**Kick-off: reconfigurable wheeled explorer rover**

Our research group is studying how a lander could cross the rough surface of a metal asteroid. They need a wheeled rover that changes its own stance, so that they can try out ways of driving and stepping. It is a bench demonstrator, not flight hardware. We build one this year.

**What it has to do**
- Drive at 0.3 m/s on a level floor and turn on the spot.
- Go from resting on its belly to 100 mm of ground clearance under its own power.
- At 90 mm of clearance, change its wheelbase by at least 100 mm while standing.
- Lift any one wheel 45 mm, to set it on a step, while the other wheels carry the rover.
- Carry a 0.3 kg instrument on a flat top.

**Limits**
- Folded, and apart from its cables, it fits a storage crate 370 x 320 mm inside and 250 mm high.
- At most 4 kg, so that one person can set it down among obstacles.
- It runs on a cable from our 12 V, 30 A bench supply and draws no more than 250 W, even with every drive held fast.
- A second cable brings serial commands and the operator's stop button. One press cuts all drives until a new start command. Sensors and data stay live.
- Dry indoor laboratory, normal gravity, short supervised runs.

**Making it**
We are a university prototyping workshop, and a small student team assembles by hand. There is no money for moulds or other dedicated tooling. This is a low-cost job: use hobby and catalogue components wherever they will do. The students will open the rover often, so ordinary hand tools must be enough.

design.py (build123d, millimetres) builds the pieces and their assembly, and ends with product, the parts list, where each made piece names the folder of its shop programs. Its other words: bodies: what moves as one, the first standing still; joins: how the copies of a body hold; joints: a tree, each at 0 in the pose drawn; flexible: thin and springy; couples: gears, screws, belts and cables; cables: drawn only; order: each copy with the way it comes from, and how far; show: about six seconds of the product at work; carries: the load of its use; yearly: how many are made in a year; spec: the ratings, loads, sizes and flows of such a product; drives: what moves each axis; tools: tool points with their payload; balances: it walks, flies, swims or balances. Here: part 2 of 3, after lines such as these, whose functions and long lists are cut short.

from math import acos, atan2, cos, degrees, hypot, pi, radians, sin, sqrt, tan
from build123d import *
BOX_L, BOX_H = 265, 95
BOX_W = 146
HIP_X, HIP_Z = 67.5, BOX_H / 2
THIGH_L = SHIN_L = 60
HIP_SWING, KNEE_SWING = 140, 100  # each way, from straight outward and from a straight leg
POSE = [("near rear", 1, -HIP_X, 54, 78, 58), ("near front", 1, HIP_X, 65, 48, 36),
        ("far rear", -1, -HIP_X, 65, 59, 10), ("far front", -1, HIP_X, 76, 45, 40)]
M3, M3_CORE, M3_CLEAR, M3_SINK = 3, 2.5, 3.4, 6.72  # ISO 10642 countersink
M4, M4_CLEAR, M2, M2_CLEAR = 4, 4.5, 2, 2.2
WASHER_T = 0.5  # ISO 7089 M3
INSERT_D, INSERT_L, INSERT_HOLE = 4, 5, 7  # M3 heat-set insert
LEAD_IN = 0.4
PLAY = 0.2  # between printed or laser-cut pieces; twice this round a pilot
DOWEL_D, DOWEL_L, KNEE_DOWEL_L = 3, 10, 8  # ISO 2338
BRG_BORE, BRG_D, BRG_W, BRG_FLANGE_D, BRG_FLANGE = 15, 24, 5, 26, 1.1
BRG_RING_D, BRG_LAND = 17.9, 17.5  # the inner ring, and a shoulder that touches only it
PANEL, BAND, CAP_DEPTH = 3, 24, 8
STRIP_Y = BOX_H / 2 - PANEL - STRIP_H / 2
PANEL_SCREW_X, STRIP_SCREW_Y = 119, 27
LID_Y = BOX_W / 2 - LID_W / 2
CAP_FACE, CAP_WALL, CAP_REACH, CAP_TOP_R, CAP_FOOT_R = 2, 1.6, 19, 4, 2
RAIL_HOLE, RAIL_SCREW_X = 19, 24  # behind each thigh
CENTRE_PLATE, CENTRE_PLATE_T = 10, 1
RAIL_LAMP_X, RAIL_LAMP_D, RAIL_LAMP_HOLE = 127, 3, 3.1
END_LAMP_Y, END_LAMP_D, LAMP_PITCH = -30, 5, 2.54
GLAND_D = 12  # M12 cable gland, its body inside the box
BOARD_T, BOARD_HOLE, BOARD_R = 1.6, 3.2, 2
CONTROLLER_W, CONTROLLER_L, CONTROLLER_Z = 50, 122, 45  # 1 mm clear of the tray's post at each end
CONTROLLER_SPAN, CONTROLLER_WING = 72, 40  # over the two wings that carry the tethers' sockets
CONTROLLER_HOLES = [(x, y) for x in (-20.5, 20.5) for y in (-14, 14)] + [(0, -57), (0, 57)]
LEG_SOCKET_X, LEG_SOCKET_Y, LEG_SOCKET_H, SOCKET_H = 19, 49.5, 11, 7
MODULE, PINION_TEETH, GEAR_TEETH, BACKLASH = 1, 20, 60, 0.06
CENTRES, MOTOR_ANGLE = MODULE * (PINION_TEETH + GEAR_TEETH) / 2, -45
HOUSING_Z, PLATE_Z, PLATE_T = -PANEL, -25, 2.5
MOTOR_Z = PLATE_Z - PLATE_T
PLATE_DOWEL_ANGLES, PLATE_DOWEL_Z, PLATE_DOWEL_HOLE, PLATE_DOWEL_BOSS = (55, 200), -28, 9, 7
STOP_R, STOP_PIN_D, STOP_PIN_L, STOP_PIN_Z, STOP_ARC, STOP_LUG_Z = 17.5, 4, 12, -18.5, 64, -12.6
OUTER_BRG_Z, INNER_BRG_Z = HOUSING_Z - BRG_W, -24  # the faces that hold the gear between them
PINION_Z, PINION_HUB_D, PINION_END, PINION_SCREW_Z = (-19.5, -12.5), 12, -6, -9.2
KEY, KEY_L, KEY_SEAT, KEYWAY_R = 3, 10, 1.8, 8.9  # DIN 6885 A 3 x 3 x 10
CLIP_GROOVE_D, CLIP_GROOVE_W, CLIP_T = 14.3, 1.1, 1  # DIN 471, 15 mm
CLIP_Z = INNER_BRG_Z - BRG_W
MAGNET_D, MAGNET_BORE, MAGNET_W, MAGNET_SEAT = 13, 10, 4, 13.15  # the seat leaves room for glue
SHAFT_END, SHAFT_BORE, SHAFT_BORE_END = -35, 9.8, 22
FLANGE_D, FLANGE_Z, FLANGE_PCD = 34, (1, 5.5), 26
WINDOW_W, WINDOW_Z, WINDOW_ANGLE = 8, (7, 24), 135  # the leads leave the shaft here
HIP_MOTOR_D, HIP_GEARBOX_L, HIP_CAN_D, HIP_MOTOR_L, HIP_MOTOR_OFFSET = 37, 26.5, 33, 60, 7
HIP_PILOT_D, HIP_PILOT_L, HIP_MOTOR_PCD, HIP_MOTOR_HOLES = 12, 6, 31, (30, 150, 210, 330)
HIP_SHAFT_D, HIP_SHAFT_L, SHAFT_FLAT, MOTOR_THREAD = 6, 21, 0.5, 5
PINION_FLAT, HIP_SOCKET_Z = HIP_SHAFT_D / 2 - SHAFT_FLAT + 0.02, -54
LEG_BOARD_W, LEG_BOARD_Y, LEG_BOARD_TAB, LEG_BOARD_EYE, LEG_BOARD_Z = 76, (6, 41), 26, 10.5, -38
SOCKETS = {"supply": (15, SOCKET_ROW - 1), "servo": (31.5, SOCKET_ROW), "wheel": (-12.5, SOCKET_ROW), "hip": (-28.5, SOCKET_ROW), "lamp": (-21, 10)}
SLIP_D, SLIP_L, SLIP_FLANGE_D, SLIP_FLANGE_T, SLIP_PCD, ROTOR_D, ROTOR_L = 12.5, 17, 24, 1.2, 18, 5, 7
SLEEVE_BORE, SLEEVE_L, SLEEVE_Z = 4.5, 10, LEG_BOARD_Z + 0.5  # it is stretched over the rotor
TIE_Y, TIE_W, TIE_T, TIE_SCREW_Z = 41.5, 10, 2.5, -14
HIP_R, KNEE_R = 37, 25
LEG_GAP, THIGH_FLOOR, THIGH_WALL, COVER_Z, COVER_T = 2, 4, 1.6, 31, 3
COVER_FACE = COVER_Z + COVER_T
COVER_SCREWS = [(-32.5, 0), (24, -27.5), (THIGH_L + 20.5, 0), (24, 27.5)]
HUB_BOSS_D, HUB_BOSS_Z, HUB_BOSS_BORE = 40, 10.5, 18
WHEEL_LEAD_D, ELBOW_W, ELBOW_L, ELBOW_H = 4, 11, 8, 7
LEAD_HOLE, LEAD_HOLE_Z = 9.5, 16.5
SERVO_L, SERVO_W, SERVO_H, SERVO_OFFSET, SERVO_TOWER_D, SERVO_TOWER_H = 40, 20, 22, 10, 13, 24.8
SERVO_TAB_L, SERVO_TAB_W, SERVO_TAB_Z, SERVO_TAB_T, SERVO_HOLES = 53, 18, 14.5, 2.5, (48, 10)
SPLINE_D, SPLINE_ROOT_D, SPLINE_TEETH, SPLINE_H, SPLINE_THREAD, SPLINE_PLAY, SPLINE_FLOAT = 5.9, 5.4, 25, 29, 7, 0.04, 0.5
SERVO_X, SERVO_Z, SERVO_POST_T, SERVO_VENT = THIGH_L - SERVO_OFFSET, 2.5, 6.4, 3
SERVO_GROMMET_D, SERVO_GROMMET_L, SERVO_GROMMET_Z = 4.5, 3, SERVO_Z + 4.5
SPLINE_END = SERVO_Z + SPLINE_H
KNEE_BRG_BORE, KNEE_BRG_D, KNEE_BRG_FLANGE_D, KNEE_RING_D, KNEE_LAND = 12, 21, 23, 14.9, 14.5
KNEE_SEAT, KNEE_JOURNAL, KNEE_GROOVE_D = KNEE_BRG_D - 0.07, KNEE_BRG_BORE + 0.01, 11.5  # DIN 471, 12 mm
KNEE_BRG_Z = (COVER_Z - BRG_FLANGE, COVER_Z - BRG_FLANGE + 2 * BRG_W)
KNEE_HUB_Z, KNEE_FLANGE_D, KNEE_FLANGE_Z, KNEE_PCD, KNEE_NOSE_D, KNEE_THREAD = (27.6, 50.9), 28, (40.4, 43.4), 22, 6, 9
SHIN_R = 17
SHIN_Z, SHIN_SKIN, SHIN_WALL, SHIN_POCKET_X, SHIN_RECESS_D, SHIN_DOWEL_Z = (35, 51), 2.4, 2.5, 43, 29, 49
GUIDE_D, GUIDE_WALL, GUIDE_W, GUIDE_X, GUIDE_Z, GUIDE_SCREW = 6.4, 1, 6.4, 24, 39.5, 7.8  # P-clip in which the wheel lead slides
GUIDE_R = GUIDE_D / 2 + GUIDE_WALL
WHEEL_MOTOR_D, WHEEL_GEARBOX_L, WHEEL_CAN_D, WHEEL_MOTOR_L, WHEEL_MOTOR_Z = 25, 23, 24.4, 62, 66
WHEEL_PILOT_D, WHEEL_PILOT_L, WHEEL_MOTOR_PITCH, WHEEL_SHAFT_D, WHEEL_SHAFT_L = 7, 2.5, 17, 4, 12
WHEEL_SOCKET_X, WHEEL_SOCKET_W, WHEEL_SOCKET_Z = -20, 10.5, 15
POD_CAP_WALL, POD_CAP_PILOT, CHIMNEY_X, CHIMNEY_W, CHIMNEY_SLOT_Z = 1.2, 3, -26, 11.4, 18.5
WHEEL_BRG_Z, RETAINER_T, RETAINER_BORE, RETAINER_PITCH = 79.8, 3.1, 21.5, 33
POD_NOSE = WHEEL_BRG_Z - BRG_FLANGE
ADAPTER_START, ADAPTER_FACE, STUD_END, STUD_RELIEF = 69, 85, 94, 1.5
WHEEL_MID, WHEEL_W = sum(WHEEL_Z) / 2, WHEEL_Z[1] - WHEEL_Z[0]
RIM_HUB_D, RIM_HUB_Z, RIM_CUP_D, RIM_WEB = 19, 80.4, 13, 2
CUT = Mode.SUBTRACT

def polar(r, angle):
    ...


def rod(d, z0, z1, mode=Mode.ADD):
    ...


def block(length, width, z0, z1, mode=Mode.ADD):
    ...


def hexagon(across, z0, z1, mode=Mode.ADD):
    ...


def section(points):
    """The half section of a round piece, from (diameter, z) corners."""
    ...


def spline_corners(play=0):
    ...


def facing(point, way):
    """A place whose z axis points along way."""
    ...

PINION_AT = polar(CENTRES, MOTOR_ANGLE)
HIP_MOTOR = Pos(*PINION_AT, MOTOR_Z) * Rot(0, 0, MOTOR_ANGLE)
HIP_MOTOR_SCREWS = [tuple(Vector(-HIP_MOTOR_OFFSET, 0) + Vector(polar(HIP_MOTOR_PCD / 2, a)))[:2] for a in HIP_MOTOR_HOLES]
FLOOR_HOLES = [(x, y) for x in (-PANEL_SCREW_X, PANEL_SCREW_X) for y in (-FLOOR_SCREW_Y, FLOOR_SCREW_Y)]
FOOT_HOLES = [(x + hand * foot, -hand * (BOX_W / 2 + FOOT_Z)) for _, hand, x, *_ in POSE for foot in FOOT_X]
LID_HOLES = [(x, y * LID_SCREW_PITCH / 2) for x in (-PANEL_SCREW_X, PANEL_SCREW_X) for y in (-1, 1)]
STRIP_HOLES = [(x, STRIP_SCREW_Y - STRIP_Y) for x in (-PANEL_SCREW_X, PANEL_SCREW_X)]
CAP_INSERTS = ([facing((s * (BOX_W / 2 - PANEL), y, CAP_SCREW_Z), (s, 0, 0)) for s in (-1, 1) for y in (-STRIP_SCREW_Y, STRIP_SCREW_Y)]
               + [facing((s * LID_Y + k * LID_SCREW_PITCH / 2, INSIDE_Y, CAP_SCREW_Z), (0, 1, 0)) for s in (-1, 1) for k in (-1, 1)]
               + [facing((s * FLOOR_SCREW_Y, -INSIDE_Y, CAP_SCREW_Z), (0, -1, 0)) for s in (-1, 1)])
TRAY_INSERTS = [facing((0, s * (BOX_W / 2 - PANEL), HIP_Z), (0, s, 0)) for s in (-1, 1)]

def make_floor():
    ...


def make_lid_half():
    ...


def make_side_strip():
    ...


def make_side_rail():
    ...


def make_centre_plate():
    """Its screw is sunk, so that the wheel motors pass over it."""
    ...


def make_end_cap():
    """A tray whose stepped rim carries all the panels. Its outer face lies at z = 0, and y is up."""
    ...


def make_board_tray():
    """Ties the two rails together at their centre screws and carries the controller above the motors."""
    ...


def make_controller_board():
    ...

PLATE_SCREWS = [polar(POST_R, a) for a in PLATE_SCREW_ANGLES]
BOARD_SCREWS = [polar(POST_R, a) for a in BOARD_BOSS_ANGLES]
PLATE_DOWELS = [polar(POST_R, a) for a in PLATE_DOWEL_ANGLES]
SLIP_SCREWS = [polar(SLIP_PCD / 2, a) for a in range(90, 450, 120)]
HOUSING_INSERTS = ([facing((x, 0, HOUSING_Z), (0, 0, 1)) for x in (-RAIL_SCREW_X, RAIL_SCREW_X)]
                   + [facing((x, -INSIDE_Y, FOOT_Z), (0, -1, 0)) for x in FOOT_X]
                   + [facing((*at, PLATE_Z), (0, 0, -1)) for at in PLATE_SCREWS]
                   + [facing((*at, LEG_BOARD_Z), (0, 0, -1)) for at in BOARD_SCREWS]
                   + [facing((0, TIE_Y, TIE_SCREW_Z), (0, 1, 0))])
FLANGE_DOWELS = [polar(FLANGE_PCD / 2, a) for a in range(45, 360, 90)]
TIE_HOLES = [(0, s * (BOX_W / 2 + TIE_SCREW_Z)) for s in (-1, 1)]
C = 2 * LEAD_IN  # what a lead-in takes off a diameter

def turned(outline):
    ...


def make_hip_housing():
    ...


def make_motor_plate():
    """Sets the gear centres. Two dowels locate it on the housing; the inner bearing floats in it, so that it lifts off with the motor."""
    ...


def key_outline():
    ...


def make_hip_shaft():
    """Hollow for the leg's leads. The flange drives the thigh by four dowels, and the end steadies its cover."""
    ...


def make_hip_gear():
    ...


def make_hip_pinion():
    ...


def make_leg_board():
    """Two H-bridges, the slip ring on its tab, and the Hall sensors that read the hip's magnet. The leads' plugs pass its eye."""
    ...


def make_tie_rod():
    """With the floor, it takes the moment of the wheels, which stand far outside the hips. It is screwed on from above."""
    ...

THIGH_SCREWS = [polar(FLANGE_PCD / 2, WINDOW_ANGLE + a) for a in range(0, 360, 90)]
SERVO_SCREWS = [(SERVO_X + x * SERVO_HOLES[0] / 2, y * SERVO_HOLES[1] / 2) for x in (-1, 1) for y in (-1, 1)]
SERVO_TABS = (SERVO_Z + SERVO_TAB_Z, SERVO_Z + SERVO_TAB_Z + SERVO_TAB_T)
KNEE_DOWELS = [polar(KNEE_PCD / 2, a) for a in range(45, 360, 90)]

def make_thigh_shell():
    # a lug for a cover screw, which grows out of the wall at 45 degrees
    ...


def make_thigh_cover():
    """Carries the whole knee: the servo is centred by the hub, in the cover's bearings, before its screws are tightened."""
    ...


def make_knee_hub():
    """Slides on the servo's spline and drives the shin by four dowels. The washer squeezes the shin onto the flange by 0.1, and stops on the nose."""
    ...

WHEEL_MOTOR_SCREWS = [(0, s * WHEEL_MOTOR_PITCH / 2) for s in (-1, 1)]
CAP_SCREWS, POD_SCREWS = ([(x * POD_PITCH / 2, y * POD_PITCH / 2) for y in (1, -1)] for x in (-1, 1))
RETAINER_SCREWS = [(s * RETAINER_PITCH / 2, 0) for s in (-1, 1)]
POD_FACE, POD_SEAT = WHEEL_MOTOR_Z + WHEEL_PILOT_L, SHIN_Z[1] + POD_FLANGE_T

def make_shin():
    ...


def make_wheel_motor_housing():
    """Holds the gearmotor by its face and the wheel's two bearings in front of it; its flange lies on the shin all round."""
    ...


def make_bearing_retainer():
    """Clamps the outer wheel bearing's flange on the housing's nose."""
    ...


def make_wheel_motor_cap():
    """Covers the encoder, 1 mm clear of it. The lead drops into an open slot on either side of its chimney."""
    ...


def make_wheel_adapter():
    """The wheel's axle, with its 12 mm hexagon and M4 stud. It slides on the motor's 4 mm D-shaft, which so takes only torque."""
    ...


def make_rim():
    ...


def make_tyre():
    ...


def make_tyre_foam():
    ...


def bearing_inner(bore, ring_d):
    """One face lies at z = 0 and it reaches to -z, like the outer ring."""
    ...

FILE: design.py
def bearing_outer(ring_d, d, flange_d=None):
    shield, race = ring_d + 0.1, d - 2.6
    with BuildPart() as part:
        flange = [(flange_d, 0), (flange_d, -BRG_FLANGE), (d, -BRG_FLANGE)] if flange_d else [(d, 0)]
        revolve(section([(shield, -0.3), (race, -0.3), (race, 0), *flange, (d, -BRG_W), (race, -BRG_W), (race, 0.3 - BRG_W), (shield, 0.3 - BRG_W)]), Axis.Z)
    return part.part


def d_shaft(d, start, flat_from, end):
    with BuildPart() as part:
        rod(d - 0.01, start, end)
        chamfer(part.edges().sort_by(Axis.Z)[-1], LEAD_IN)
        with Locations((d - SHAFT_FLAT, 0)):
            block(d, d, flat_from, end, CUT)
    return part.part


def make_hip_motor():
    """Its face lies at z = 0 and its shaft on the z axis."""
    with BuildPart() as part:
        with Locations((-HIP_MOTOR_OFFSET, 0)):
            rod(HIP_MOTOR_D, -HIP_GEARBOX_L, 0)
            rod(HIP_CAN_D, 10 - HIP_MOTOR_L, -HIP_GEARBOX_L)
            rod(8, -HIP_MOTOR_L, 10 - HIP_MOTOR_L)
            rod(HIP_CAN_D, 7 - HIP_MOTOR_L, 8.6 - HIP_MOTOR_L)  # encoder board
            rod(14, -HIP_MOTOR_L, 3 - HIP_MOTOR_L)  # encoder magnet
            with Locations(Rot(0, 0, 90 - MOTOR_ANGLE) * Pos(HIP_CAN_D / 2 - 3.5, 0)):
                block(7, 14, HIP_SOCKET_Z - 3, HIP_SOCKET_Z + 1)  # six-pin socket
        rod(HIP_PILOT_D - 0.04, 0, HIP_PILOT_L)
        rod(HIP_SHAFT_D + 0.04, -8, HIP_PILOT_L, CUT)
        with Locations(*HIP_MOTOR_SCREWS):
            rod(M3, -MOTOR_THREAD, 0, CUT)
    return part.part


def make_wheel_motor():
    back = WHEEL_MOTOR_Z - WHEEL_MOTOR_L
    with BuildPart() as part:
        rod(WHEEL_MOTOR_D, WHEEL_MOTOR_Z - WHEEL_GEARBOX_L, WHEEL_MOTOR_Z)
        rod(WHEEL_CAN_D, back + 8, WHEEL_MOTOR_Z - WHEEL_GEARBOX_L)
        rod(6, back, back + 8)
        rod(12, back, back + 3)  # encoder magnet
        rod(WHEEL_CAN_D, back + 5, back + 6.6)  # encoder board, with a tab for its six-pin socket
        with Locations((WHEEL_SOCKET_X / 2, 0)):
            block(-WHEEL_SOCKET_X, WHEEL_SOCKET_W, back + 5, back + 6.6)
        with Locations((WHEEL_SOCKET_X, 0)):
            block(4.5, WHEEL_SOCKET_W, back + 5, WHEEL_SOCKET_Z)
        rod(WHEEL_PILOT_D - 0.04, WHEEL_MOTOR_Z, POD_FACE)
        rod(WHEEL_SHAFT_D + 0.04, WHEEL_MOTOR_Z - 8, POD_FACE, CUT)
        with Locations(*WHEEL_MOTOR_SCREWS):
            rod(M3, WHEEL_MOTOR_Z - MOTOR_THREAD, WHEEL_MOTOR_Z, CUT)
    return part.part


def make_servo():
    """Its spline lies on the z axis. Its fixed lead leaves by a grommet low in the output end."""
    with BuildPart() as part:
        with BuildSketch(Plane.XY.offset(SERVO_Z)):
            with Locations((-SERVO_OFFSET, 0)):
                RectangleRounded(SERVO_L, SERVO_W, 1.5)
        extrude(amount=SERVO_H)
        with Locations((-SERVO_OFFSET, 0)):
            block(SERVO_TAB_L, SERVO_TAB_W, *SERVO_TABS)
        with Locations(*[(x - THIGH_L, y) for x, y in SERVO_SCREWS]):
            rod(M3_CLEAR, *SERVO_TABS, CUT)
        with Locations(facing((SERVO_L / 2 - SERVO_OFFSET, 0, SERVO_GROMMET_Z), (1, 0, 0))):
            rod(SERVO_GROMMET_D, 0, SERVO_GROMMET_L)
        rod(SERVO_TOWER_D, SERVO_Z + SERVO_H, SERVO_Z + SERVO_TOWER_H)
        rod(SPLINE_D + 0.14, SPLINE_END - 10, SPLINE_END, CUT)
    return part.part


def make_servo_spline():
    tower = SERVO_Z + SERVO_TOWER_H
    with BuildPart() as part:
        rod(SPLINE_D + 0.1, SPLINE_END - 10, tower)
        with BuildSketch(Plane.XY.offset(tower)):
            Polygon(*spline_corners(), align=None)
        extrude(amount=SPLINE_END - tower)
        rod(M3, SPLINE_END - SPLINE_THREAD, SPLINE_END, CUT)
    return part.part


def make_slip_ring():
    """Its flange lies on z = 0, and its rotor looks along -z."""
    with BuildPart() as part:
        rod(SLIP_FLANGE_D, 0, SLIP_FLANGE_T)
        rod(SLIP_D, 0, SLIP_L)
        rod(ROTOR_D + 0.04, 0, ROTOR_L, CUT)
        with Locations(*SLIP_SCREWS):
            rod(M2_CLEAR + PLAY, 0, SLIP_FLANGE_T, CUT)
    return part.part


def make_slip_rotor():
    with BuildPart() as part:
        rod(ROTOR_D, -ROTOR_L, ROTOR_L)
    return part.part


def make_strain_relief():
    """Snaps into the wall at z = 0, grips the lead, and turns it along +x, close to the wall."""
    barb = sqrt((HIP_R - THIGH_WALL) ** 2 - (LEAD_HOLE / 2 + LEAD_IN) ** 2) - HIP_R
    with BuildPart() as part:
        with Locations((ELBOW_L / 2 - ELBOW_W / 4, 0)):
            block(ELBOW_L + ELBOW_W / 2, ELBOW_W, 0, ELBOW_H)
        fillet(part.faces().sort_by(Axis.Z)[-1].edges(), 2.5)
        turned([(LEAD_HOLE - 1, barb - 2), (LEAD_HOLE + C, barb), (LEAD_HOLE - 0.1, barb), (LEAD_HOLE - 0.1, 0)])
        rod(WHEEL_LEAD_D, barb - 2, ELBOW_H / 2 + WHEEL_LEAD_D / 2 + PLAY, CUT)
        with Locations(facing((0, 0, ELBOW_H / 2), (1, 0, 0))):
            rod(WHEEL_LEAD_D + PLAY, -WHEEL_LEAD_D / 2, ELBOW_L, CUT)
    return part.part


def make_lead_clip():
    """Its loop lies along x, and its tab against a face toward -y."""
    with BuildPart() as part:
        with BuildSketch(Plane.YZ):
            Circle(GUIDE_R)
            with Locations((-GUIDE_R, 0)):
                Rectangle(2 * GUIDE_WALL, GUIDE_SCREW + GUIDE_W / 2, align=(Align.MIN, Align.MIN))
            Circle(GUIDE_D / 2, mode=CUT)
        extrude(amount=GUIDE_W / 2, both=True)
        with Locations(facing((0, -GUIDE_R, GUIDE_SCREW), (0, 1, 0))):
            rod(M3_CLEAR, 0, 2 * GUIDE_WALL, CUT)
    return part.part


def plug_pair(length, width, height):
    """A keyed plug in its line socket; the lead runs along x."""
    with BuildPart() as part:
        Box(length, width, height)
        chamfer(part.edges().filter_by(Axis.X).group_by(Axis.Z)[-1], 0.8)
    return part.part


def ring(bore, d, to):
    with BuildPart() as part:
        rod(d, 0, to)
        rod(bore, 0, to, CUT)
    return part.part


def make_key():
    with BuildPart() as part:
        extrude(key_outline(), amount=KEY)
    return part.part


def pin(d, length):
    with BuildPart() as part:
        rod(d, 0, length)
        chamfer(part.edges().filter_by(GeomType.CIRCLE), 0.3)
    return part.part


def circlip(groove_d):
    with BuildPart() as part:
        with BuildSketch():
            with Locations((0, 0.4)):
                Circle(0.63 * groove_d)
            with Locations(*[polar(0.62 * groove_d, a) for a in (-105, -75)]):
                Circle(0.12 * groove_d)
                Circle(0.06 * groove_d, mode=CUT)
            Circle(groove_d / 2, mode=CUT)
            with Locations((0, -groove_d)):
                Rectangle(0.1 * groove_d, 2 * groove_d, mode=CUT)
        extrude(amount=-CLIP_T)
    return part.part


def screw(d, length, head, key=None):
    """head: its outline as (diameter, z), from the shank to the top. key: the hexagon socket, or a cross if left out."""
    top = head[-1][1]
    with BuildPart() as part:
        turned([(0.8 * d, -length), (d, 0.1 * d - length), *head])
        if key:
            hexagon(key, top - 0.6 * key, top, CUT)
        else:
            block(d, 0.7, top - 1.4, top, CUT)
            block(0.7, d, top - 1.4, top, CUT)
    return part.part


def sunk_screw(length):
    return screw(M3, length, [(M3, (M3 - M3_SINK) / 2), (M3_SINK, 0)], 2)


def button_screw(d, length):
    return screw(d, length, [(d, 0), (1.9 * d, 0), (1.9 * d, 0.08 * d), (1.6 * d, 0.3 * d), (0.9 * d, 0.55 * d)], {M3: 2, M4: 2.5}[d])


def cap_screw(length):
    return screw(M3, length, [(M3, 0), (5.5, 0), (5.5, 2.7), (5, 3)], 2.5)


def nut(d, across, height, collar=0):
    with BuildPart() as part:
        hexagon(across, 0, height)
        if collar:
            rod(across - 0.4, height, height + collar)
            chamfer(part.edges().sort_by(Axis.Z)[-1], 0.5)
        rod(d, 0, height + collar, CUT)
    return part.part


def make_gland():
    with BuildPart() as part:
        turned([(GLAND_D, -8), (GLAND_D, 5.5), (16.7, 5.5), (16.7, 16), (15.9, 17), (12, 22)])
        hexagon(15, 0, 3.5)
        rod(6, -8, 22, CUT)
    return part.part


def make_cable_tie():
    """Drawn tight round the wheel lead, which runs along z."""
    with BuildPart() as part:
        rod(WHEEL_LEAD_D + 2, -1.25, 1.25)
        with Locations((WHEEL_LEAD_D / 2 + 2, 0)):
            block(3.5, 4, -2, 2)
        rod(WHEEL_LEAD_D, -2, 2, CUT)
    return part.part


def lamp(d, height):
    with BuildPart() as part:
        rod(d, 0, height)
        fillet(part.edges().sort_by(Axis.Z)[-1], 0.45 * d)
        rod(d + 0.8, 0, 1)
        with Locations((-LAMP_PITCH / 2, 0), (LAMP_PITCH / 2, 0)):
            block(0.5, 0.5, -4, 0)
    return part.part


# ================================================================ places
FLIP = Rot(0, 180, 0)
SIDES = [Rot(0, 0, turn) * Pos(0, -BOX_W / 2, HIP_Z) * Rot(90, 0, 0) for turn in (0, 180)]  # near, far
ENDS = [Rot(0, 0, turn) * Location(Plane((BOX_L / 2, 0, HIP_Z), x_dir=(0, 1, 0), z_dir=(1, 0, 0))) for turn in (0, 180)]  # front, rear
STRIPS = [side * Rot(0, 0, turn) * Pos(0, STRIP_Y, -PANEL) for side in SIDES for turn in (180, 0)]  # lower, upper
LIDS = [Pos(0, s * LID_Y, BOX_H - PANEL) for s in (-1, 1)]
TIES = [Pos(s * HIP_X, 0, HIP_Z + TIE_Y) for s in (-1, 1)]
# the two line plugs in a thigh, as (middle, size)
WHEEL_PLUG, SERVO_PLUG = ((20, 0, LEAD_HOLE_Z), (18, 8, 5)), ((43, -16.5, THIGH_FLOOR + 4), (22, 4, 8))


class Leg:
    """The places of one leg's links. All four are built from the same pieces; the far ones are turned about z."""

    def __init__(self, number, name, hand, x, angle, bend, spoke):
        self.number, self.name, self.hand, self.x, self.angle, self.bend = number, name, hand, x, angle, bend
        swing = 90 + hand * (angle - 90)
        shaft_turn = swing + hand * WINDOW_ANGLE
        mesh = MOTOR_ANGLE + 180 + 180 / PINION_TEETH - (shaft_turn - MOTOR_ANGLE) * GEAR_TEETH / PINION_TEETH
        self.hip = SIDES[hand < 0] * Pos(hand * x, 0)
        self.board = self.hip * Pos(0, 0, LEG_BOARD_Z) * FLIP
        self.motor = self.hip * HIP_MOTOR
        self.pinion = self.hip * Pos(*PINION_AT) * Rot(0, 0, mesh)
        self.shaft = self.hip * Rot(0, 0, shaft_turn)
        self.thigh = self.hip * Rot(0, 0, swing)
        self.stop = self.thigh * Pos(0, STOP_R if hand * x < 0 else -STOP_R, STOP_PIN_Z)
        self.knee = self.thigh * Pos(THIGH_L, 0)
        self.shin = self.knee * Rot(0, 0, hand * bend)
        self.axle = self.shin * Pos(SHIN_L, 0)
        self.wheel = self.axle * Rot(0, 0, hand * (spoke - angle - bend))
        self.slip = self.board * Pos(0, 0, BOARD_T)
        self.flanged = [self.hip * Pos(0, 0, HOUSING_Z), self.axle * Pos(0, 0, WHEEL_BRG_Z)]
        self.plain = [self.hip * Pos(0, 0, INNER_BRG_Z), self.axle * Pos(0, 0, WHEEL_BRG_Z - BRG_W)]
        self.knee_bearings = [self.knee * Pos(0, 0, KNEE_BRG_Z[0]) * FLIP, self.knee * Pos(0, 0, KNEE_BRG_Z[1])]
        self.elbow = self.shaft * Location(Plane((HIP_R, 0, LEAD_HOLE_Z), (0, 0, 1), (1, 0, 0)))
        self.guide = self.shin * Pos(GUIDE_X, hand * (SHIN_R + GUIDE_R), GUIDE_Z) * Rot(0, 0, 90 - 90 * hand)
        # a tie on the wheel lead inside the cap's slot takes its pull
        self.tie = self.axle * Location(Plane((WHEEL_SOCKET_X, hand * (CHIMNEY_W / 2 - 2), CHIMNEY_SLOT_Z), (0, 0, 1), (0, 1, 0)))
        self.out, self.inward = [0, -hand, 0], [0, hand, 0]

    def sided(self, point):
        return point[0], self.hand * point[1], point[2]

    def copy(self, piece):
        return f"{piece}-{self.number}"

    def copies(self, piece, count):
        return [f"{piece}-{(self.number - 1) * count + k}" for k in range(1, count + 1)]


LEGS = [Leg(k, *pose) for k, pose in enumerate(POSE, 1)]

if __name__ == "__main__":
    lid_half, side_strip, side_rail, centre_plate, end_cap = make_lid_half(), make_side_strip(), make_side_rail(), make_centre_plate(), make_end_cap()
    hip_housing, motor_plate, hip_shaft, hip_gear, hip_pinion = make_hip_housing(), make_motor_plate(), make_hip_shaft(), make_hip_gear(), make_hip_pinion()
    leg_board, thigh_shell, thigh_cover, knee_hub, shin = make_leg_board(), make_thigh_shell(), make_thigh_cover(), make_knee_hub(), make_shin()
    wheel_housing, wheel_cap, adapter, rim, tie_rod = make_wheel_motor_housing(), make_wheel_motor_cap(), make_wheel_adapter(), make_rim(), make_tie_rod()
    tyre, foam, cable_tie, retainer = make_tyre(), make_tyre_foam(), make_cable_tie(), make_bearing_retainer()
    inner_ring, outer_ring, plain_ring = bearing_inner(BRG_BORE, BRG_RING_D), bearing_outer(BRG_RING_D, BRG_D, BRG_FLANGE_D), bearing_outer(BRG_RING_D, BRG_D)
    plain_inner, knee_inner, knee_outer = bearing_inner(BRG_BORE, BRG_RING_D), bearing_inner(KNEE_BRG_BORE, KNEE_RING_D), bearing_outer(KNEE_RING_D, KNEE_BRG_D, KNEE_BRG_FLANGE_D)
    hip_motor, hip_motor_shaft = make_hip_motor(), d_shaft(HIP_SHAFT_D, MOTOR_Z - 8, MOTOR_Z + HIP_PILOT_L + 1, MOTOR_Z + HIP_SHAFT_L)
    wheel_motor, wheel_motor_shaft = make_wheel_motor(), d_shaft(WHEEL_SHAFT_D, WHEEL_MOTOR_Z - 8, POD_FACE + 1.5, WHEEL_MOTOR_Z + WHEEL_SHAFT_L)
    servo, servo_spline, key, retaining_ring, knee_ring = make_servo(), make_servo_spline(), make_key(), circlip(CLIP_GROOVE_D), circlip(KNEE_GROOVE_D)
    slip_ring, rotor, sleeve, strain_relief, lead_clip = make_slip_ring(), make_slip_rotor(), ring(SLEEVE_BORE, MAGNET_BORE, SLEEVE_L), make_strain_relief(), make_lead_clip()
    wheel_plug, servo_plug = plug_pair(*WHEEL_PLUG[1]), plug_pair(*SERVO_PLUG[1])
    stop_pin, dowel, knee_dowel = pin(STOP_PIN_D, STOP_PIN_L), pin(DOWEL_D, DOWEL_L), pin(DOWEL_D, KNEE_DOWEL_L)
    magnet, insert = ring(MAGNET_BORE, MAGNET_D, MAGNET_W), ring(M3, INSERT_D, -INSERT_L)
    washer, wide_washer, small_washer = ring(4.3, 9, 0.8), ring(3.2, 9, 0.8), ring(3.2, 7, WASHER_T)
    sunk_6, sunk_8, cap_8, cap_25 = sunk_screw(6), sunk_screw(8), cap_screw(8), cap_screw(25)
    button_6, button_8, button_10, button_m4 = button_screw(M3, 6), button_screw(M3, 8), button_screw(M3, 10), button_screw(M4, 10)
    tapping, set_screw = screw(2.9, 9.5, [(2.9, 0), (5.5, 0), (5.5, 1.4), (3.6, 2.4)]), screw(M3, 4, [(M3, 0)], 1.5)
    cap_m2, nut_m2 = screw(M2, 5, [(M2, 0), (3.8, 0), (3.8, 1.8), (3.4, 2)], 1.5), nut(M2, 4, 1.6)
    gland, gland_nut, wheel_nut, rail_lamp, end_lamp = make_gland(), nut(GLAND_D, 15, 5), nut(M4, 7, 3.2, 1.8), lamp(RAIL_LAMP_D, 5.2), lamp(END_LAMP_D, 8.6)

    assembly = Compound(children=[
        Location() * make_floor(),  # Floor-1
        *[at * lid_half for at in LIDS],  # Lid half
        *[at * side_strip for at in STRIPS],  # Side strip
        *[side * Pos(0, 0, -PANEL) * side_rail for side in SIDES],  # Side rail
        *[side * centre_plate for side in SIDES],  # Centre plate
        *[end * end_cap for end in ENDS],  # End cap
        Location() * make_board_tray(),  # Board tray-1
        Pos(0, 0, CONTROLLER_Z) * make_controller_board(),  # Controller board-1
        *[Pos(*at, CONTROLLER_Z + BOARD_T) * tapping for at in CONTROLLER_HOLES],  # Controller screw
        *[end * at * insert for end in ENDS for at in CAP_INSERTS],  # End cap insert
        *[at * insert for at in TRAY_INSERTS],  # Tray insert
        *[Pos(*at) * FLIP * sunk_8 for at in FOOT_HOLES + FLOOR_HOLES],  # Floor screw
        *[lid * Pos(*at, PANEL) * sunk_8 for lid in LIDS for at in LID_HOLES],  # Lid screw
        *[strip * Pos(*at, PANEL) * sunk_8 for strip in STRIPS for at in STRIP_HOLES],  # Strip screw
        *[side * Pos(0, 0, CENTRE_PLATE_T) * sunk_8 for side in SIDES],  # Centre screw
        *[end * Pos(0, 0, -CAP_FACE) * FLIP * gland for end in ENDS],  # Gland
        *[end * gland_nut for end in ENDS],  # Gland nut
        *[end * Pos(0, END_LAMP_Y, -CAP_FACE - 1) * end_lamp for end in ENDS],  # End lamp
        *[side * Pos(RAIL_LAMP_X, 0, -PANEL - 1) * Rot(0, 0, 90) * rail_lamp for side in SIDES],  # Rail lamp
        *[leg.hip * hip_housing for leg in LEGS],  # Hip housing
        *[leg.hip * at * insert for leg in LEGS for at in HOUSING_INSERTS],  # Housing insert
        *[leg.hip * Pos(x, 0) * sunk_8 for leg in LEGS for x in (-RAIL_SCREW_X, RAIL_SCREW_X)],  # Rail screw
        *[leg.hip * Pos(*at, PLATE_DOWEL_Z) * dowel for leg in LEGS for at in PLATE_DOWELS],  # Plate dowel
        *[leg.hip * motor_plate for leg in LEGS],  # Motor plate
        *[leg.hip * Pos(*at, MOTOR_Z) * FLIP * button_8 for leg in LEGS for at in PLATE_SCREWS],  # Plate screw

        *[leg.motor * hip_motor for leg in LEGS],  # Hip motor
        *[leg.pinion * hip_motor_shaft for leg in LEGS],  # Hip motor shaft
        *[leg.motor * Pos(*at, PLATE_T) * button_6 for leg in LEGS for at in HIP_MOTOR_SCREWS],  # Hip motor screw
        *[leg.pinion * hip_pinion for leg in LEGS],  # Hip pinion
        *[leg.pinion * facing((HIP_SHAFT_D / 2 - SHAFT_FLAT + 4, 0, PINION_SCREW_Z), (1, 0, 0)) * set_screw for leg in LEGS],  # Pinion set screw
        *[leg.shaft * hip_shaft for leg in LEGS],  # Hip shaft
        *[leg.shaft * Pos(*at, FLANGE_Z[0]) * dowel for leg in LEGS for at in FLANGE_DOWELS],  # Flange dowel
        *[leg.shaft * hip_gear for leg in LEGS],  # Hip gear
        *[leg.shaft * key for leg in LEGS],  # Key
        *[leg.stop * stop_pin for leg in LEGS],  # Stop pin
        *[leg.shaft * Pos(0, 0, CLIP_Z) * retaining_ring for leg in LEGS],  # Retaining ring
        *[leg.shaft * Pos(0, 0, SHAFT_END) * magnet for leg in LEGS],  # Hip magnet
        *[leg.board * leg_board for leg in LEGS],  # Leg board
        *[leg.board * Pos(*at, BOARD_T) * button_6 for leg in LEGS for at in BOARD_SCREWS],  # Board screw
        *[leg.slip * slip_ring for leg in LEGS],  # Slip ring
        *[leg.slip * rotor for leg in LEGS],  # Slip ring rotor
        *[leg.slip * Pos(*at, SLIP_FLANGE_T) * cap_m2 for leg in LEGS for at in SLIP_SCREWS],  # Slip ring screw
        *[leg.board * Pos(*at) * FLIP * nut_m2 for leg in LEGS for at in SLIP_SCREWS],  # Slip ring nut
        *[leg.shaft * Pos(0, 0, SLEEVE_Z) * sleeve for leg in LEGS],  # Rotor sleeve
        *[at * tie_rod for at in TIES],  # Tie rod
        *[at * Pos(*hole, TIE_T) * sunk_8 for at in TIES for hole in TIE_HOLES],  # Tie screw
        *[at * inner_ring for leg in LEGS for at in leg.flanged],  # Bearing inner ring
        *[at * outer_ring for leg in LEGS for at in leg.flanged],  # Bearing outer ring
        *[at * plain_inner for leg in LEGS for at in leg.plain],  # Plain bearing inner ring
        *[at * plain_ring for leg in LEGS for at in leg.plain],  # Plain bearing outer ring
        *[at * knee_inner for leg in LEGS for at in leg.knee_bearings],  # Knee bearing inner ring
        *[at * knee_outer for leg in LEGS for at in leg.knee_bearings],  # Knee bearing outer ring
        *[leg.thigh * thigh_shell for leg in LEGS],  # Thigh shell
        *[leg.thigh * Pos(*at, COVER_Z) * insert for leg in LEGS for at in COVER_SCREWS],  # Thigh insert
        *[leg.thigh * Pos(*at, HUB_BOSS_Z) * small_washer for leg in LEGS for at in THIGH_SCREWS],  # Flange washer
        *[leg.thigh * Pos(*at, HUB_BOSS_Z + WASHER_T) * button_10 for leg in LEGS for at in THIGH_SCREWS],  # Flange screw
        *[leg.elbow * strain_relief for leg in LEGS],  # Strain relief
        *[leg.shaft * Pos(*WHEEL_PLUG[0]) * wheel_plug for leg in LEGS],  # Wheel plug
        *[leg.thigh * Pos(*leg.sided(SERVO_PLUG[0])) * servo_plug for leg in LEGS],  # Servo plug
        *[leg.knee * servo for leg in LEGS],  # Knee servo
        *[leg.shin * servo_spline for leg in LEGS],  # Knee servo spline
        *[leg.thigh * Pos(*at, SERVO_TABS[0]) * FLIP * tapping for leg in LEGS for at in SERVO_SCREWS],  # Servo screw
        *[leg.thigh * thigh_cover for leg in LEGS],  # Thigh cover
        *[leg.thigh * Pos(*at, COVER_FACE) * sunk_8 for leg in LEGS for at in COVER_SCREWS],  # Cover screw
        *[leg.thigh * Pos(0, 0, COVER_FACE) * washer for leg in LEGS],  # Hip washer
        *[leg.thigh * Pos(0, 0, COVER_FACE + 0.8) * button_m4 for leg in LEGS],  # Hip screw
        *[leg.shin * knee_hub for leg in LEGS],  # Knee hub
        *[leg.shin * Pos(*at, KNEE_FLANGE_Z[0]) * knee_dowel for leg in LEGS for at in KNEE_DOWELS],  # Knee dowel
        *[leg.shin * Pos(0, 0, KNEE_BRG_Z[0]) * knee_ring for leg in LEGS],  # Knee retaining ring
        *[leg.shin * shin for leg in LEGS],  # Shin
        *[leg.axle * Pos(*at, SHIN_Z[1]) * insert for leg in LEGS for at in POD_SCREWS],  # Shin insert
        *[leg.guide * lead_clip for leg in LEGS],  # Lead clip
        *[leg.guide * facing((0, 2 * GUIDE_WALL - GUIDE_R, GUIDE_SCREW), (0, 1, 0)) * tapping for leg in LEGS],  # Clip screw
        *[leg.shin * Pos(0, 0, SHIN_Z[1]) * wide_washer for leg in LEGS],  # Knee washer
        *[leg.shin * Pos(0, 0, SHIN_Z[1] + 0.8) * cap_8 for leg in LEGS],  # Knee screw
        *[leg.axle * wheel_housing for leg in LEGS],  # Wheel motor housing
        *[leg.axle * wheel_cap for leg in LEGS],  # Wheel motor cap
        *[leg.axle * Pos(*at, SHIN_Z[0]) * insert for leg in LEGS for at in CAP_SCREWS],  # Motor cap insert
        *[leg.axle * Pos(*at, POD_SEAT) * small_washer for leg in LEGS for at in POD_SCREWS + CAP_SCREWS],  # Pod washer
        *[leg.axle * Pos(*at, POD_SEAT + WASHER_T) * button_10 for leg in LEGS for at in POD_SCREWS],  # Pod screw
        *[leg.axle * Pos(*at, POD_SEAT + WASHER_T) * cap_25 for leg in LEGS for at in CAP_SCREWS],  # Shin screw
        *[leg.axle * Pos(*at, POD_NOSE) * insert for leg in LEGS for at in RETAINER_SCREWS],  # Retainer insert
        *[leg.axle * retainer for leg in LEGS],  # Bearing retainer
        *[leg.axle * Pos(*at, POD_NOSE + RETAINER_T) * sunk_8 for leg in LEGS for at in RETAINER_SCREWS],  # Retainer screw
        *[leg.axle * wheel_motor for leg in LEGS],  # Wheel motor
        *[leg.wheel * wheel_motor_shaft for leg in LEGS],  # Wheel motor shaft
        *[leg.axle * Pos(*at, POD_FACE) * sunk_6 for leg in LEGS for at in WHEEL_MOTOR_SCREWS],  # Wheel motor screw
        *[leg.tie * cable_tie for leg in LEGS],  # Cable tie
        *[leg.wheel * adapter for leg in LEGS],  # Wheel adapter
        *[leg.wheel * rim for leg in LEGS],  # Rim
        *[leg.wheel * tyre for leg in LEGS],  # Tyre
        *[leg.wheel * foam for leg in LEGS],  # Tyre foam
        *[leg.wheel * Pos(0, 0, ADAPTER_FACE + RIM_WEB) * washer for leg in LEGS],  # Wheel washer
        *[leg.wheel * Pos(0, 0, ADAPTER_FACE + RIM_WEB + 0.8) * wheel_nut for leg in LEGS],  # Wheel nut
    ])


# ================================================================ cables
# Rails
#   12 V, 30 A   bench supply, by the twisted 2.5 mm2 pair to the controller's XT60 plug and its 20 A fuse
#   5 V, 0.5 A   converter on the controller: microcontroller module, stop latch and inertial sensor (3.3 V, behind a level shifter)
#   12 V drives  behind the 30 A stop relay and, as a second channel, a soft-start transistor; a 6.3 A fuse and a five-core lead (0.75 mm2
#                a pole) to each leg board. A leg takes 2.3 A rated and 5.1 A with all three drives stalled, the four together 20.4 A
#   5 V, 0.1 A   regulator on each leg board, from 12 V logic: its microcontroller, both motor encoders and the hip's Hall sensors, 42 mA in all
# Loads and inputs
#   hip motor (0.9 A limit) and its encoder      H-bridge U2 of the leg board, six-core lead inside the box
#   wheel motor (1.2 A limit) and its encoder    H-bridge U3, six rings of the slip ring, a plug in the thigh, six-core lead up the outside of the leg
#   knee servo (3 A stall) with its own sensor   12 V drives, five rings (two a pole), a plug in the thigh, the servo's own flat lead
#   hip angle                                    two Hall sensors on the leg board, behind the ring magnet
#   blue lamp (10 mA)                            one from each leg board, a red and a black wire
#   stop button, at the operator's end           two cores of the rear tether: open, it drops the relay and clears the latch, which cuts all twelve drives
#                                                until a new start command; the controller reads the loop and the relay's contact
#   commands                                     three more cores of the rear tether, serial
# No joint has a brake. The servos are set to start softly, and to give 3.5 N m at most.
UP, DOWN, RED = (0, 0, 1), (0, 0, -1), "#a8281e rubber"
RING_LEAD_D, SERVO_CORE_D, HIP_LEAD_D, SUPPLY_LEAD_D, LAMP_WIRE_D, POWER_WIRE_D, DATA_LEAD_D = 2.4, 1.4, 3.5, 5, 1.2, 2.8, 3.5
# the wheel lead from the strain relief to the shin's clip, as (point, direction): lying across the cover, or standing off it
LOOP_ACROSS = [((-15.5, 26, 41), (1, -0.2, 0)), ((22, 20.5, 40.5), (1, -0.05, 0))]
LOOP_WIDE = [((-17.5, 40, 39.5), (0.75, 0.65, 0.1)), ((8, 48.5, 40), (1, -0.12, 0)), ((35, 38, 40), (0.87, -0.48, 0))]
# The knee's slack is one bow between the clip and the motor cap, which its own spring keeps drawn through the clip. It is 42 mm long with the knee
# bent fully away from it and 120 mm bent fully toward it, and hangs inward, 11 mm or more from the tyre
KNEE_SLACK = [((52, 30, 38), (0.9, 0.42, -0.12)), ((65, 40, 25), (0, 0.15, -1)), ((50, 31, 15), (-0.7, -0.7, 0.1))]
KNEE_SLACK_WIDE = [((44, 25.5, 37), (0.88, 0.42, -0.2)), ((55, 34, 26), (0, 0.1, -1)), ((46, 25.5, 16.5), (-0.6, -0.8, 0))]
POWER_TETHER = [(BOX_L / 2 + 12, 0, HIP_Z), (192, 0, 58), (213, 0, 96), (226, 0, 114), (252, 0, 129), (278, 0, 123)]
DATA_TETHER = [((-BOX_L / 2 - 12, 0, HIP_Z), (-1, 0, 0)), ((-182, 0, 30), (-1, 0, -0.6)), ((-208, 0, 23), (-1, 0, 0.1)), ((-240, 0, 36), (-1, 0, 0.4)), ((-267, 0, 42), (-1, 0, 0))]


def way(body, place, point, direction):
    at = (place * Pos(*point)).position
    return [body, [round(v, 2) for v in at], [round(v, 3) for v in ((place * Pos(Vector(point) + Vector(direction))).position - at).normalized()]]


def fixed(point, direction):
    return way("frame", Location(), point, direction)


def socket(leg, name, aside=0):
    x, y = SOCKETS[name]
    return way("frame", leg.board, (x + aside, y, BOARD_T + (LEG_SOCKET_H if name == "supply" else SOCKET_H)), UP)


def ring_lead(leg, name):
    """From the back of the slip ring, over the leg board's parts, to one of its sockets."""
    end, bend, back = Vector(SOCKETS[name]), 3 * RING_LEAD_D + 1, BOARD_T + SLIP_L
    along = end.normalized()
    return [way("frame", leg.board, along * 3 + Vector(0, 0, back), UP), way("frame", leg.board, along * (3 + bend) + Vector(0, 0, back + bend), along),
            way("frame", leg.board, end + Vector(0, 0, back - 1), DOWN), way("frame", leg.board, end + Vector(0, 0, BOARD_T + SOCKET_H), DOWN)]


def leg_cables(leg):
    thigh, shin, h, end = f"{leg.name} thigh", f"{leg.name} shin", leg.hand, 1 if leg.x > 0 else -1
    on_thigh = lambda *points: [way(thigh, leg.thigh, leg.sided(p), leg.sided(d)) for p, d in points]
    on_shin = lambda *points: [way(shin, leg.shin, leg.sided(p), leg.sided(d)) for p, d in points]
    plug_end = lambda plug, side: (plug[0][0] + side * plug[1][0] / 2, *plug[0][1:])
    # the rotor's two bundles run up the hip shaft's bore, and leave by opposite sides of its window
    up_bore = lambda side: [way(thigh, leg.shaft, (side * RING_LEAD_D / 2, 0, z), UP) for z in (LEG_BOARD_Z - BOARD_T + ROTOR_L, WINDOW_Z[0])]
    to_wheel = [*up_bore(1), way(thigh, leg.shaft, plug_end(WHEEL_PLUG, -1), (1, 0, 0))]
    to_servo = [*up_bore(-1), way(thigh, leg.shaft, (-11, 0, LEAD_HOLE_Z), (-1, 0, 0)), *on_thigh((plug_end(SERVO_PLUG, -1), (1, 0, 0)))]
    grommet = SERVO_X + SERVO_L / 2 + SERVO_GROMMET_L
    # the servo's own flat lead stands on edge: ground, supply and signal
    flat = [((grommet, 0, SERVO_GROMMET_Z), (1, 0, 0)), ((grommet + 6, -6.5, SERVO_GROMMET_Z), (0, -1, 0)), ((grommet - 4, -16, SERVO_GROMMET_Z), (-1, -0.1, 0)),
            (plug_end(SERVO_PLUG, 1), (-1, 0, 0))]
    knee = [{"d": SERVO_CORE_D, "finish": finish, "through": on_thigh(*[((x, y, z + k * SERVO_CORE_D), d) for (x, y, z), d in flat])}
            for k, finish in enumerate(("black rubber", RED, "white rubber"), -1)]
    loop, slack = (LOOP_WIDE, KNEE_SLACK_WIDE) if leg.name == "near front" else (LOOP_ACROSS, KNEE_SLACK)
    to_elbow = [way(thigh, leg.shaft, plug_end(WHEEL_PLUG, 1), (1, 0, 0)), way(thigh, leg.elbow, (0, 0, ELBOW_H / 2), UP)]
    wheel = [way(thigh, leg.elbow, (0, 0, ELBOW_H / 2), (1, 0, 0)), way(thigh, leg.elbow, (ELBOW_L + 3, 0, ELBOW_H / 2), (1, 0, 0)), *on_thigh(*loop),
             *on_shin(((GUIDE_X, SHIN_R + GUIDE_R, GUIDE_Z), (1, -0.1, -0.05)), *slack,
                      *[((SHIN_L + WHEEL_SOCKET_X, y, CHIMNEY_SLOT_Z), (0, -1, 0)) for y in (CHIMNEY_W / 2 + POD_CAP_WALL, 0)])]
    motor_x, motor_y = polar(CENTRES - HIP_MOTOR_OFFSET, MOTOR_ANGLE)
    hip = [socket(leg, "hip"), way("frame", leg.hip, (motor_x, motor_y + HIP_CAN_D / 2, MOTOR_Z + HIP_SOCKET_Z - 1), (0, -1, 0))]
    across = [fixed((leg.x - end * 1, -h * 5, 77), (-end, 0, -0.1))] if h * end < 0 else []
    supply = [socket(leg, "supply"), *across, fixed((end * 36, -h * 6, 84), (-end, 0, 0)), fixed((end * 20, -h * 30, 80), (-0.1 * end, -h, -0.3)),
              fixed((end * LEG_SOCKET_X, -h * LEG_SOCKET_Y, CONTROLLER_Z + BOARD_T + LEG_SOCKET_H), DOWN)]
    leads = [*[(RING_LEAD_D, through) for through in (ring_lead(leg, "wheel"), ring_lead(leg, "servo"), to_wheel, to_servo)],
             (WHEEL_LEAD_D, to_elbow), (WHEEL_LEAD_D, wheel), (HIP_LEAD_D, hip), (SUPPLY_LEAD_D, supply)]
    return [{"d": d, "finish": "black rubber", "through": through} for d, through in leads] + [*knee, lamp_wire(leg, -1, RED), lamp_wire(leg, 1, "black rubber")]


def lamp_wire(leg, pole, finish):
    """From a leg board to one leg of its lamp: in the rail for two diagonal legs, in the end cap for the other two."""
    h, end = leg.hand, 1 if leg.x > 0 else -1
    if h * end > 0:
        aside = Vector(0, 0, pole * LAMP_PITCH / 2)
        points = [((end * (RAIL_LAMP_X - 19), -h * 16, HIP_Z + 6), (end, 0, -0.2)), ((end * RAIL_LAMP_X, -h * 40, HIP_Z), (0, -h, 0)),
                  ((end * RAIL_LAMP_X, -h * (BOX_W / 2 - PANEL - 5), HIP_Z), (0, -h, 0))]
    else:
        aside = Vector(0, end * pole * LAMP_PITCH / 2, 0)
        points = [((leg.x - end * 6, -h * 18, HIP_Z + 10), (end, 0, 0)), ((end * 102, -h * 16, HIP_Z + 3), (end, 0, -0.2)),
                  ((end * 115, -h * 8, 32), (0, 0.3 * h, -1)), ((end * (BOX_L / 2 - CAP_FACE - 5), 0, HIP_Z + END_LAMP_Y), (end, 0, 0))]
    return {"d": LAMP_WIRE_D, "finish": finish, "through": [socket(leg, "lamp", pole), *[fixed(Vector(p) + aside, d) for p, d in points]]}


def power_wire(pole, finish):
    """One wire of the twisted pair, from the controller's plug out through the front gland."""
    lay, r = 44, POWER_WIRE_D / 2 + 0.05
    path = Edge.make_spline([Vector(p) for p in POWER_TETHER], [Vector(1, 0, 0), Vector(1, 0, -0.4)])
    steps = round(4 * path.length / lay)
    through = [fixed((CONTROLLER_SPAN / 2 - 12, pole * 3.6, CONTROLLER_Z + 5.8), (1, 0, 0)), fixed((CONTROLLER_SPAN / 2 + 8, pole * 3.6, CONTROLLER_Z + 5.8), (1, 0, 0)),
               fixed((PANEL_SCREW_X - 15, pole * r, HIP_Z), (1, 0, 0))]
    for k in range(steps + 1):
        along, side = path % (k / steps), Vector(0, pole, 0)
        out, turning = (side.rotate(Axis((0, 0, 0), along), 90 * q) for q in (k, k + 1))
        through.append(fixed(path @ (k / steps) + out * r, along + turning * (2 * pi * r / lay if k else 0)))
    return {"d": POWER_WIRE_D, "finish": finish, "through": through}


DATA_LEAD = {"d": DATA_LEAD_D, "finish": "black rubber", "through": [
    fixed((-CONTROLLER_SPAN / 2, 0, CONTROLLER_Z + 4.6), (-1, 0, 0)), fixed((15 - PANEL_SCREW_X, 0, HIP_Z), (-1, 0, 0)), *[fixed(*p) for p in DATA_TETHER]]}


# ================================================================ bodies, joins and assembly
def numbered(piece, first, count=1):
    return [f"{piece}-{first + k}" for k in range(count)]


def put(copies, come_from=None, travel=40):
    step = {"put": [copies] if isinstance(copies, str) else copies}
    return step | {"from": [round(v, 4) for v in come_from], "travel": travel} if come_from else step


def axis_of(place, local=UP):
    return list(((place * Pos(*local)).position - place.position).normalized())


FLANGED, PLAIN, KNEE = "Bearing", "Plain bearing", "Knee bearing"


def bearing(leg, kind, k):
    """The inner and outer ring of a bearing. k is 0 at the hip and 1 at the wheel; at the knee, 0 is the inner one."""
    return [leg.copies(f"{kind} {ring} ring", 2)[k] for ring in ("inner", "outer")]


def leg_bodies(leg):
    one, some = lambda *pieces: [leg.copy(p) for p in pieces], lambda count, *pieces: [c for p in pieces for c in leg.copies(p, count)]
    hip, wheel = ([bearing(leg, kind, k) for kind in (FLANGED, PLAIN)] for k in (0, 1))
    (hip_inner, _), (wheel_inner, wheel_outer) = map(list, zip(*hip)), map(list, zip(*wheel))
    return {
        f"{leg.name} pinion": one("Hip pinion", "Hip motor shaft", "Pinion set screw"),
        f"{leg.name} thigh": one("Thigh shell", "Thigh cover", "Hip shaft", "Hip gear", "Key", "Stop pin", "Retaining ring", "Hip magnet", "Knee servo", "Hip washer", "Hip screw",
                                 "Slip ring rotor", "Rotor sleeve", "Strain relief", "Wheel plug", "Servo plug")
        + some(4, "Thigh insert", "Flange dowel", "Flange washer", "Flange screw", "Servo screw", "Cover screw") + some(2, "Knee bearing outer ring") + hip_inner,
        f"{leg.name} shin": one("Shin", "Knee hub", "Knee retaining ring", "Knee servo spline", "Knee washer", "Knee screw", "Wheel motor housing", "Wheel motor cap", "Wheel motor",
                                "Bearing retainer", "Lead clip", "Clip screw", "Cable tie") + some(4, "Knee dowel", "Pod washer") + wheel_outer
        + some(2, "Motor cap insert", "Shin insert", "Retainer insert", "Shin screw", "Pod screw", "Retainer screw", "Wheel motor screw", "Knee bearing inner ring"),
        f"{leg.name} wheel": one("Rim", "Tyre", "Tyre foam", "Wheel adapter", "Wheel motor shaft", "Wheel washer", "Wheel nut") + wheel_inner}


def leg_joins(leg):
    # each bearing with its journal, and with its seat where it is pressed in; the outer rings of the hip's plain one and the wheel's two slide
    fits = ((FLANGED, 0, "Hip shaft", "Hip housing"), (PLAIN, 0, "Hip shaft"), *[(KNEE, k, "Knee hub", "Thigh cover") for k in (0, 1)],
            *[(kind, 1, "Wheel adapter") for kind in (FLANGED, PLAIN)])
    pressed = [(ring, leg.copy(piece)) for kind, k, *pieces in fits for ring, piece in zip(bearing(leg, kind, k), pieces)]
    for name, count, piece in (("Housing insert", len(HOUSING_INSERTS), "Hip housing"), ("Thigh insert", 4, "Thigh shell"), ("Motor cap insert", 2, "Wheel motor cap"),
                               ("Shin insert", 2, "Shin"), ("Retainer insert", 2, "Wheel motor housing"), ("Stop pin", 1, "Hip gear"), ("Plate dowel", 2, "Hip housing"),
                               ("Flange dowel", 4, "Hip shaft"), ("Knee dowel", 4, "Knee hub"), ("Rotor sleeve", 1, "Hip shaft"), ("Slip ring rotor", 1, "Rotor sleeve")):
        pressed += [(copy, leg.copy(piece)) for copy in leg.copies(name, count)]
    others = (("Tyre", "Rim", "glue"), ("Hip magnet", "Hip shaft", "glue"), ("Strain relief", "Thigh shell", "snap"))
    return [[*pair, "press"] for pair in pressed] + [[leg.copy(a), leg.copy(b), how] for a, b, how in others]


def leg_joints(leg):
    outward = 180 if leg.x < 0 else 0
    hinge = lambda name, on, moves, place: {"name": f"{leg.name} {name}", "type": "hinge", "on": on, "moves": f"{leg.name} {moves}", "at": list(place.position), "axis": [0, -1, 0]}
    return [hinge("hip", "frame", "thigh", leg.hip) | {"range": [outward - HIP_SWING - leg.angle, outward + HIP_SWING - leg.angle]},
            hinge("pinion", "frame", "pinion", leg.motor),
            hinge("knee", f"{leg.name} thigh", "shin", leg.knee * Pos(0, 0, COVER_FACE)) | {"range": [-KNEE_SWING - leg.bend, KNEE_SWING - leg.bend]},
            hinge("wheel", f"{leg.name} shin", "wheel", leg.axle * Pos(0, 0, WHEEL_MID))]


def leg_drives(leg):
    drive = lambda joint, case, output, rated, peak, speed: {
        "joint": f"{leg.name} {joint}", "by": [leg.copy(case), leg.copy(output)], "rated": rated, "peak": peak, "speed": speed, "brake": False}
    return [drive("hip", "Hip motor", "Hip motor shaft", 2.6, 3.6, 60), drive("knee", "Knee servo", "Knee servo spline", 1.4, 3.5, 90),
            drive("wheel", "Wheel motor", "Wheel motor shaft", 0.45, 0.7, 460)]


def hip_steps(leg):
    """Builds one hip drive onto its rail. Each bearing is pressed by the ring that is tight, with the gear room open behind it."""
    one, some, out, inward, tag = leg.copy, leg.copies, leg.out, leg.inward, leg.name
    inserts = some("Housing insert", len(HOUSING_INSERTS))
    return [
        {"group": f"{tag} housing", "steps": [put(one("Hip housing")), put(inserts[:2], out), put(inserts[2:4], DOWN), put(inserts[4:-1], inward), put(inserts[-1], UP),
                                              put(some("Plate dowel", 2), inward), put(bearing(leg, FLANGED, 0), out)]},
        put(f"@{tag} housing", inward), put(some("Rail screw", 2), out),
        {"group": f"{tag} shaft", "steps": [put(one("Hip shaft")), put(some("Flange dowel", 4), out), put(one("Hip magnet"), inward)]}, put(f"@{tag} shaft", out, 60),
        {"put": [one("Key")], "path": [[4 * v for v in axis_of(leg.shaft, (1, 0, 0))], [40 * v for v in inward]]},
        {"group": f"{tag} gear", "steps": [put(one("Hip gear")), put(one("Stop pin"), out)]}, put(f"@{tag} gear", inward),
        put(bearing(leg, PLAIN, 0), inward), put(one("Retaining ring"), inward),
        {"group": f"{tag} motor", "steps": [
            put(one("Motor plate")), put([one("Hip motor"), one("Hip motor shaft")], inward), put(some("Hip motor screw", 4), out),
            put(one("Hip pinion"), out), put(one("Pinion set screw"), axis_of(leg.pinion, (1, 0, 0)), 20)]},
        put(f"@{tag} motor", inward), put(some("Plate screw", 3), inward),
        {"group": f"{tag} board", "steps": [put(one("Leg board")), put([one("Slip ring"), one("Slip ring rotor")], inward), put(some("Slip ring screw", 3), inward),
                                            put(some("Slip ring nut", 3), out), put(one("Rotor sleeve"), out)]},
        put(f"@{tag} board", inward, 70), put(some("Board screw", 3), inward)]


def leg_steps(leg):
    """Builds one leg onto its hip shaft. The wheel's bearings are pressed onto the adapter first, and slide into their seat with it."""
    one, some, out, inward, tag, washers = leg.copy, leg.copies, leg.out, leg.inward, leg.name, leg.copies("Pod washer", 4)
    flank = axis_of(leg.guide, (0, 1, 0))
    return [
        {"group": f"{tag} shell", "steps": [put(one("Thigh shell")), put(some("Thigh insert", 4), out)]},
        put(f"@{tag} shell", out), put(some("Flange washer", 4), out), put(some("Flange screw", 4), out),
        put(one("Strain relief"), axis_of(leg.elbow), 15), put([one("Wheel plug"), one("Servo plug")], out),
        {"group": f"{tag} cover", "steps": [
            put(one("Thigh cover")), put(bearing(leg, KNEE, 0), inward), put(bearing(leg, KNEE, 1), out),
            {"group": f"{tag} hub", "steps": [put(one("Knee hub")), put(some("Knee dowel", 4), out)]}, put(f"@{tag} hub", out), put(one("Knee retaining ring"), inward),
            put([one("Knee servo"), one("Knee servo spline")], inward), put(some("Servo screw", 4), inward)]},
        put(f"@{tag} cover", out), put(some("Cover screw", 4), out), put(one("Hip washer"), out), put(one("Hip screw"), out),
        {"group": f"{tag} shin", "steps": [
            put(one("Shin")), put(some("Shin insert", 2), out),
            {"group": f"{tag} pod", "steps": [put(one("Wheel motor housing")), put(some("Retainer insert", 2), out)]}, put(f"@{tag} pod", out), put(washers, out), put(some("Pod screw", 2), out),
            put([one("Wheel motor"), one("Wheel motor shaft")], inward, 60), put(some("Wheel motor screw", 2), out),
            {"group": f"{tag} cap", "steps": [put(one("Wheel motor cap")), put(some("Motor cap insert", 2), out)]}, put(f"@{tag} cap", inward), put(some("Shin screw", 2), out),
            put(one("Cable tie")) | {"in_place": "tied"}, put(one("Lead clip"), flank, 20), put(one("Clip screw"), flank, 20),
            {"group": f"{tag} axle", "steps": [put(one("Wheel adapter")), put(bearing(leg, PLAIN, 1), out), put(bearing(leg, FLANGED, 1), out)]}, put(f"@{tag} axle", out),
            put(one("Bearing retainer"), out), put(some("Retainer screw", 2), out)]},
        put(f"@{tag} shin", out, 60), put(one("Knee washer"), out), put(one("Knee screw"), out),
        {"group": f"{tag} wheel", "steps": [put(one("Rim")), {"group": f"{tag} tyre", "steps": [put(one("Tyre")), put(one("Tyre foam"), out)]}, put(f"@{tag} tyre", out)]},
        put(f"@{tag} wheel", out), put(one("Wheel washer"), out), put(one("Wheel nut"), out)]


def end_steps(k):
    """Fits out one end cap and slides it under the panels."""
    end, inserts = ENDS[k - 1], numbered("End cap insert", (k - 1) * len(CAP_INSERTS) + 1, len(CAP_INSERTS))
    out, inward = axis_of(end), axis_of(end, DOWN)
    return [{"group": f"end {k}", "steps": [put(f"End cap-{k}"), *[put(copy, axis_of(end * at), 15) for copy, at in zip(inserts, CAP_INSERTS)],
                                            put(f"Gland-{k}", inward), put(f"Gland nut-{k}", out), put(f"End lamp-{k}", inward)]}, put(f"@end {k}", out)]


NEAR, FAR = (0, -1, 0), (0, 1, 0)
ORDER = [
    put("Floor-1"),
    {"group": "tray", "steps": [put("Board tray-1"), put("Tray insert-1", NEAR), put("Tray insert-2", FAR), put("Controller board-1", UP), put(numbered("Controller screw", 1, 6), UP)]},
    put("@tray", UP),
    {"group": "near side", "steps": [put("Side rail-1"), put("Rail lamp-1", FAR), *hip_steps(LEGS[0]), *hip_steps(LEGS[1])]}, put("@near side", NEAR, 100),
    put("Centre plate-1", NEAR), put("Centre screw-1", NEAR), put(numbered("Floor screw", 1, 4), DOWN),
    {"group": "far side", "steps": [put("Side rail-2"), put("Rail lamp-2", NEAR), *hip_steps(LEGS[2]), *hip_steps(LEGS[3])]}, put("@far side", FAR, 100),
    put("Centre plate-2", FAR), put("Centre screw-2", FAR), put(numbered("Floor screw", 5, 4), DOWN),
    put(numbered("Tie rod", 1, 2), UP), put(numbered("Tie screw", 1, 4), UP),
    *end_steps(1), put(numbered("Floor screw", 11, 2), DOWN), put(numbered("Side strip", 1, 4), (-1, 0, 0), BOX_L),
    *end_steps(2), put(numbered("Floor screw", 9, 2), DOWN), put(numbered("Strip screw", 1, 4), NEAR), put(numbered("Strip screw", 5, 4), FAR),
    *[step for leg in LEGS for step in leg_steps(leg)],
    put("Lid half-1", UP, 130), put("Lid half-2", UP, 130), put(numbered("Lid screw", 1, 8), UP)]


def stance(thigh, shin, only=None):
    """Joint values for thighs and shins that point so many degrees below straight outward."""
    move = {}
    for leg in LEGS:
        if only in (None, leg.name):
            outward, sign = (180, 1) if leg.x < 0 else (0, -1)
            move[f"{leg.name} hip"] = outward + sign * thigh - leg.angle
            move[f"{leg.name} knee"] = sign * (shin - thigh) - leg.bend
    return move


def rolled(turn):
    return {f"{leg.name} wheel": -turn for leg in LEGS}


SHOW = [{"move": stance(-20, -20), "seconds": 1.8}, {"move": stance(45, 90), "seconds": 1.2}, {"move": rolled(360), "seconds": 0.9, "steady": True},
        {"move": stance(90, 135, "near rear"), "seconds": 0.8}, {"move": stance(-5, 70, "near front"), "seconds": 0.9}, {"move": stance(45, 90, "near front"), "seconds": 0.9}]

IVORY, BLACK = "#e2dbc4 plastic", "#1c1c1e plastic"
HIP_MOTOR_NAME = "DC gear motor JGB37-520, 37 mm, 12 V, 270:1, 30 rpm, 0.95 N m at 0.7 A, with Hall encoder"
WHEEL_MOTOR_NAME = "DC gear motor JGA25-370, 25 mm, 12 V, 103:1, 77 rpm, 0.45 N m at 0.8 A, with Hall encoder"
SERVO_NAME = "low-profile programmable brushless servo, aluminium case, steel gears, 12 V, stall 5.5 N m at 3 A, 270 degrees, 25T spline"
BEARING_NAME, PLAIN_NAME, KNEE_BEARING_NAME = "flanged ball bearing F6802ZZ 15 x 24 x 5", "ball bearing 6802ZZ 15 x 24 x 5", "flanged ball bearing F6801ZZ 12 x 21 x 5"
SLIP_NAME = "capsule slip ring, 12.5 mm with flange, 12 ways of 2 A"


def made(name, material, finish):
    return {name: {"folder": name.lower().replace(" ", "_"), "material": material, "finish": finish}}


def standard(size, finish, *names):
    return {name: {"bought": size, "finish": finish} for name in names}


def rings(kind, name, inner, outer):
    return {f"{kind} {ring} ring": {"bought": name, "material": "bearing steel 100Cr6", "finish": "steel", "grams": grams} for ring, grams in (("inner", inner), ("outer", outer))}


def tapped(at, top, depth):
    return {"male": False, "d": M3, "pitch": 0.5, "from": [*at, top], "to": [*at, top - depth]}


product = {
    "name": "Reconfigurable wheeled explorer rover",
    "yearly": 1,
    "pieces": {
        **made("Floor", "ABS", IVORY), **made("Lid half", "ABS", IVORY), **made("Side strip", "ABS", IVORY), **made("End cap", "ABS", IVORY),
        **made("Side rail", "ABS", "#2c2a2c plastic"), **made("Centre plate", "ABS", BLACK), **made("Board tray", "ABS", IVORY),
        **made("Controller board", "FR4", "green"), **made("Leg board", "FR4", "green"),
        **made("Hip housing", "ABS", IVORY), **made("Motor plate", "aluminium 5052-H32", "aluminium"), **made("Hip shaft", "aluminium 7075-T6", "aluminium"),
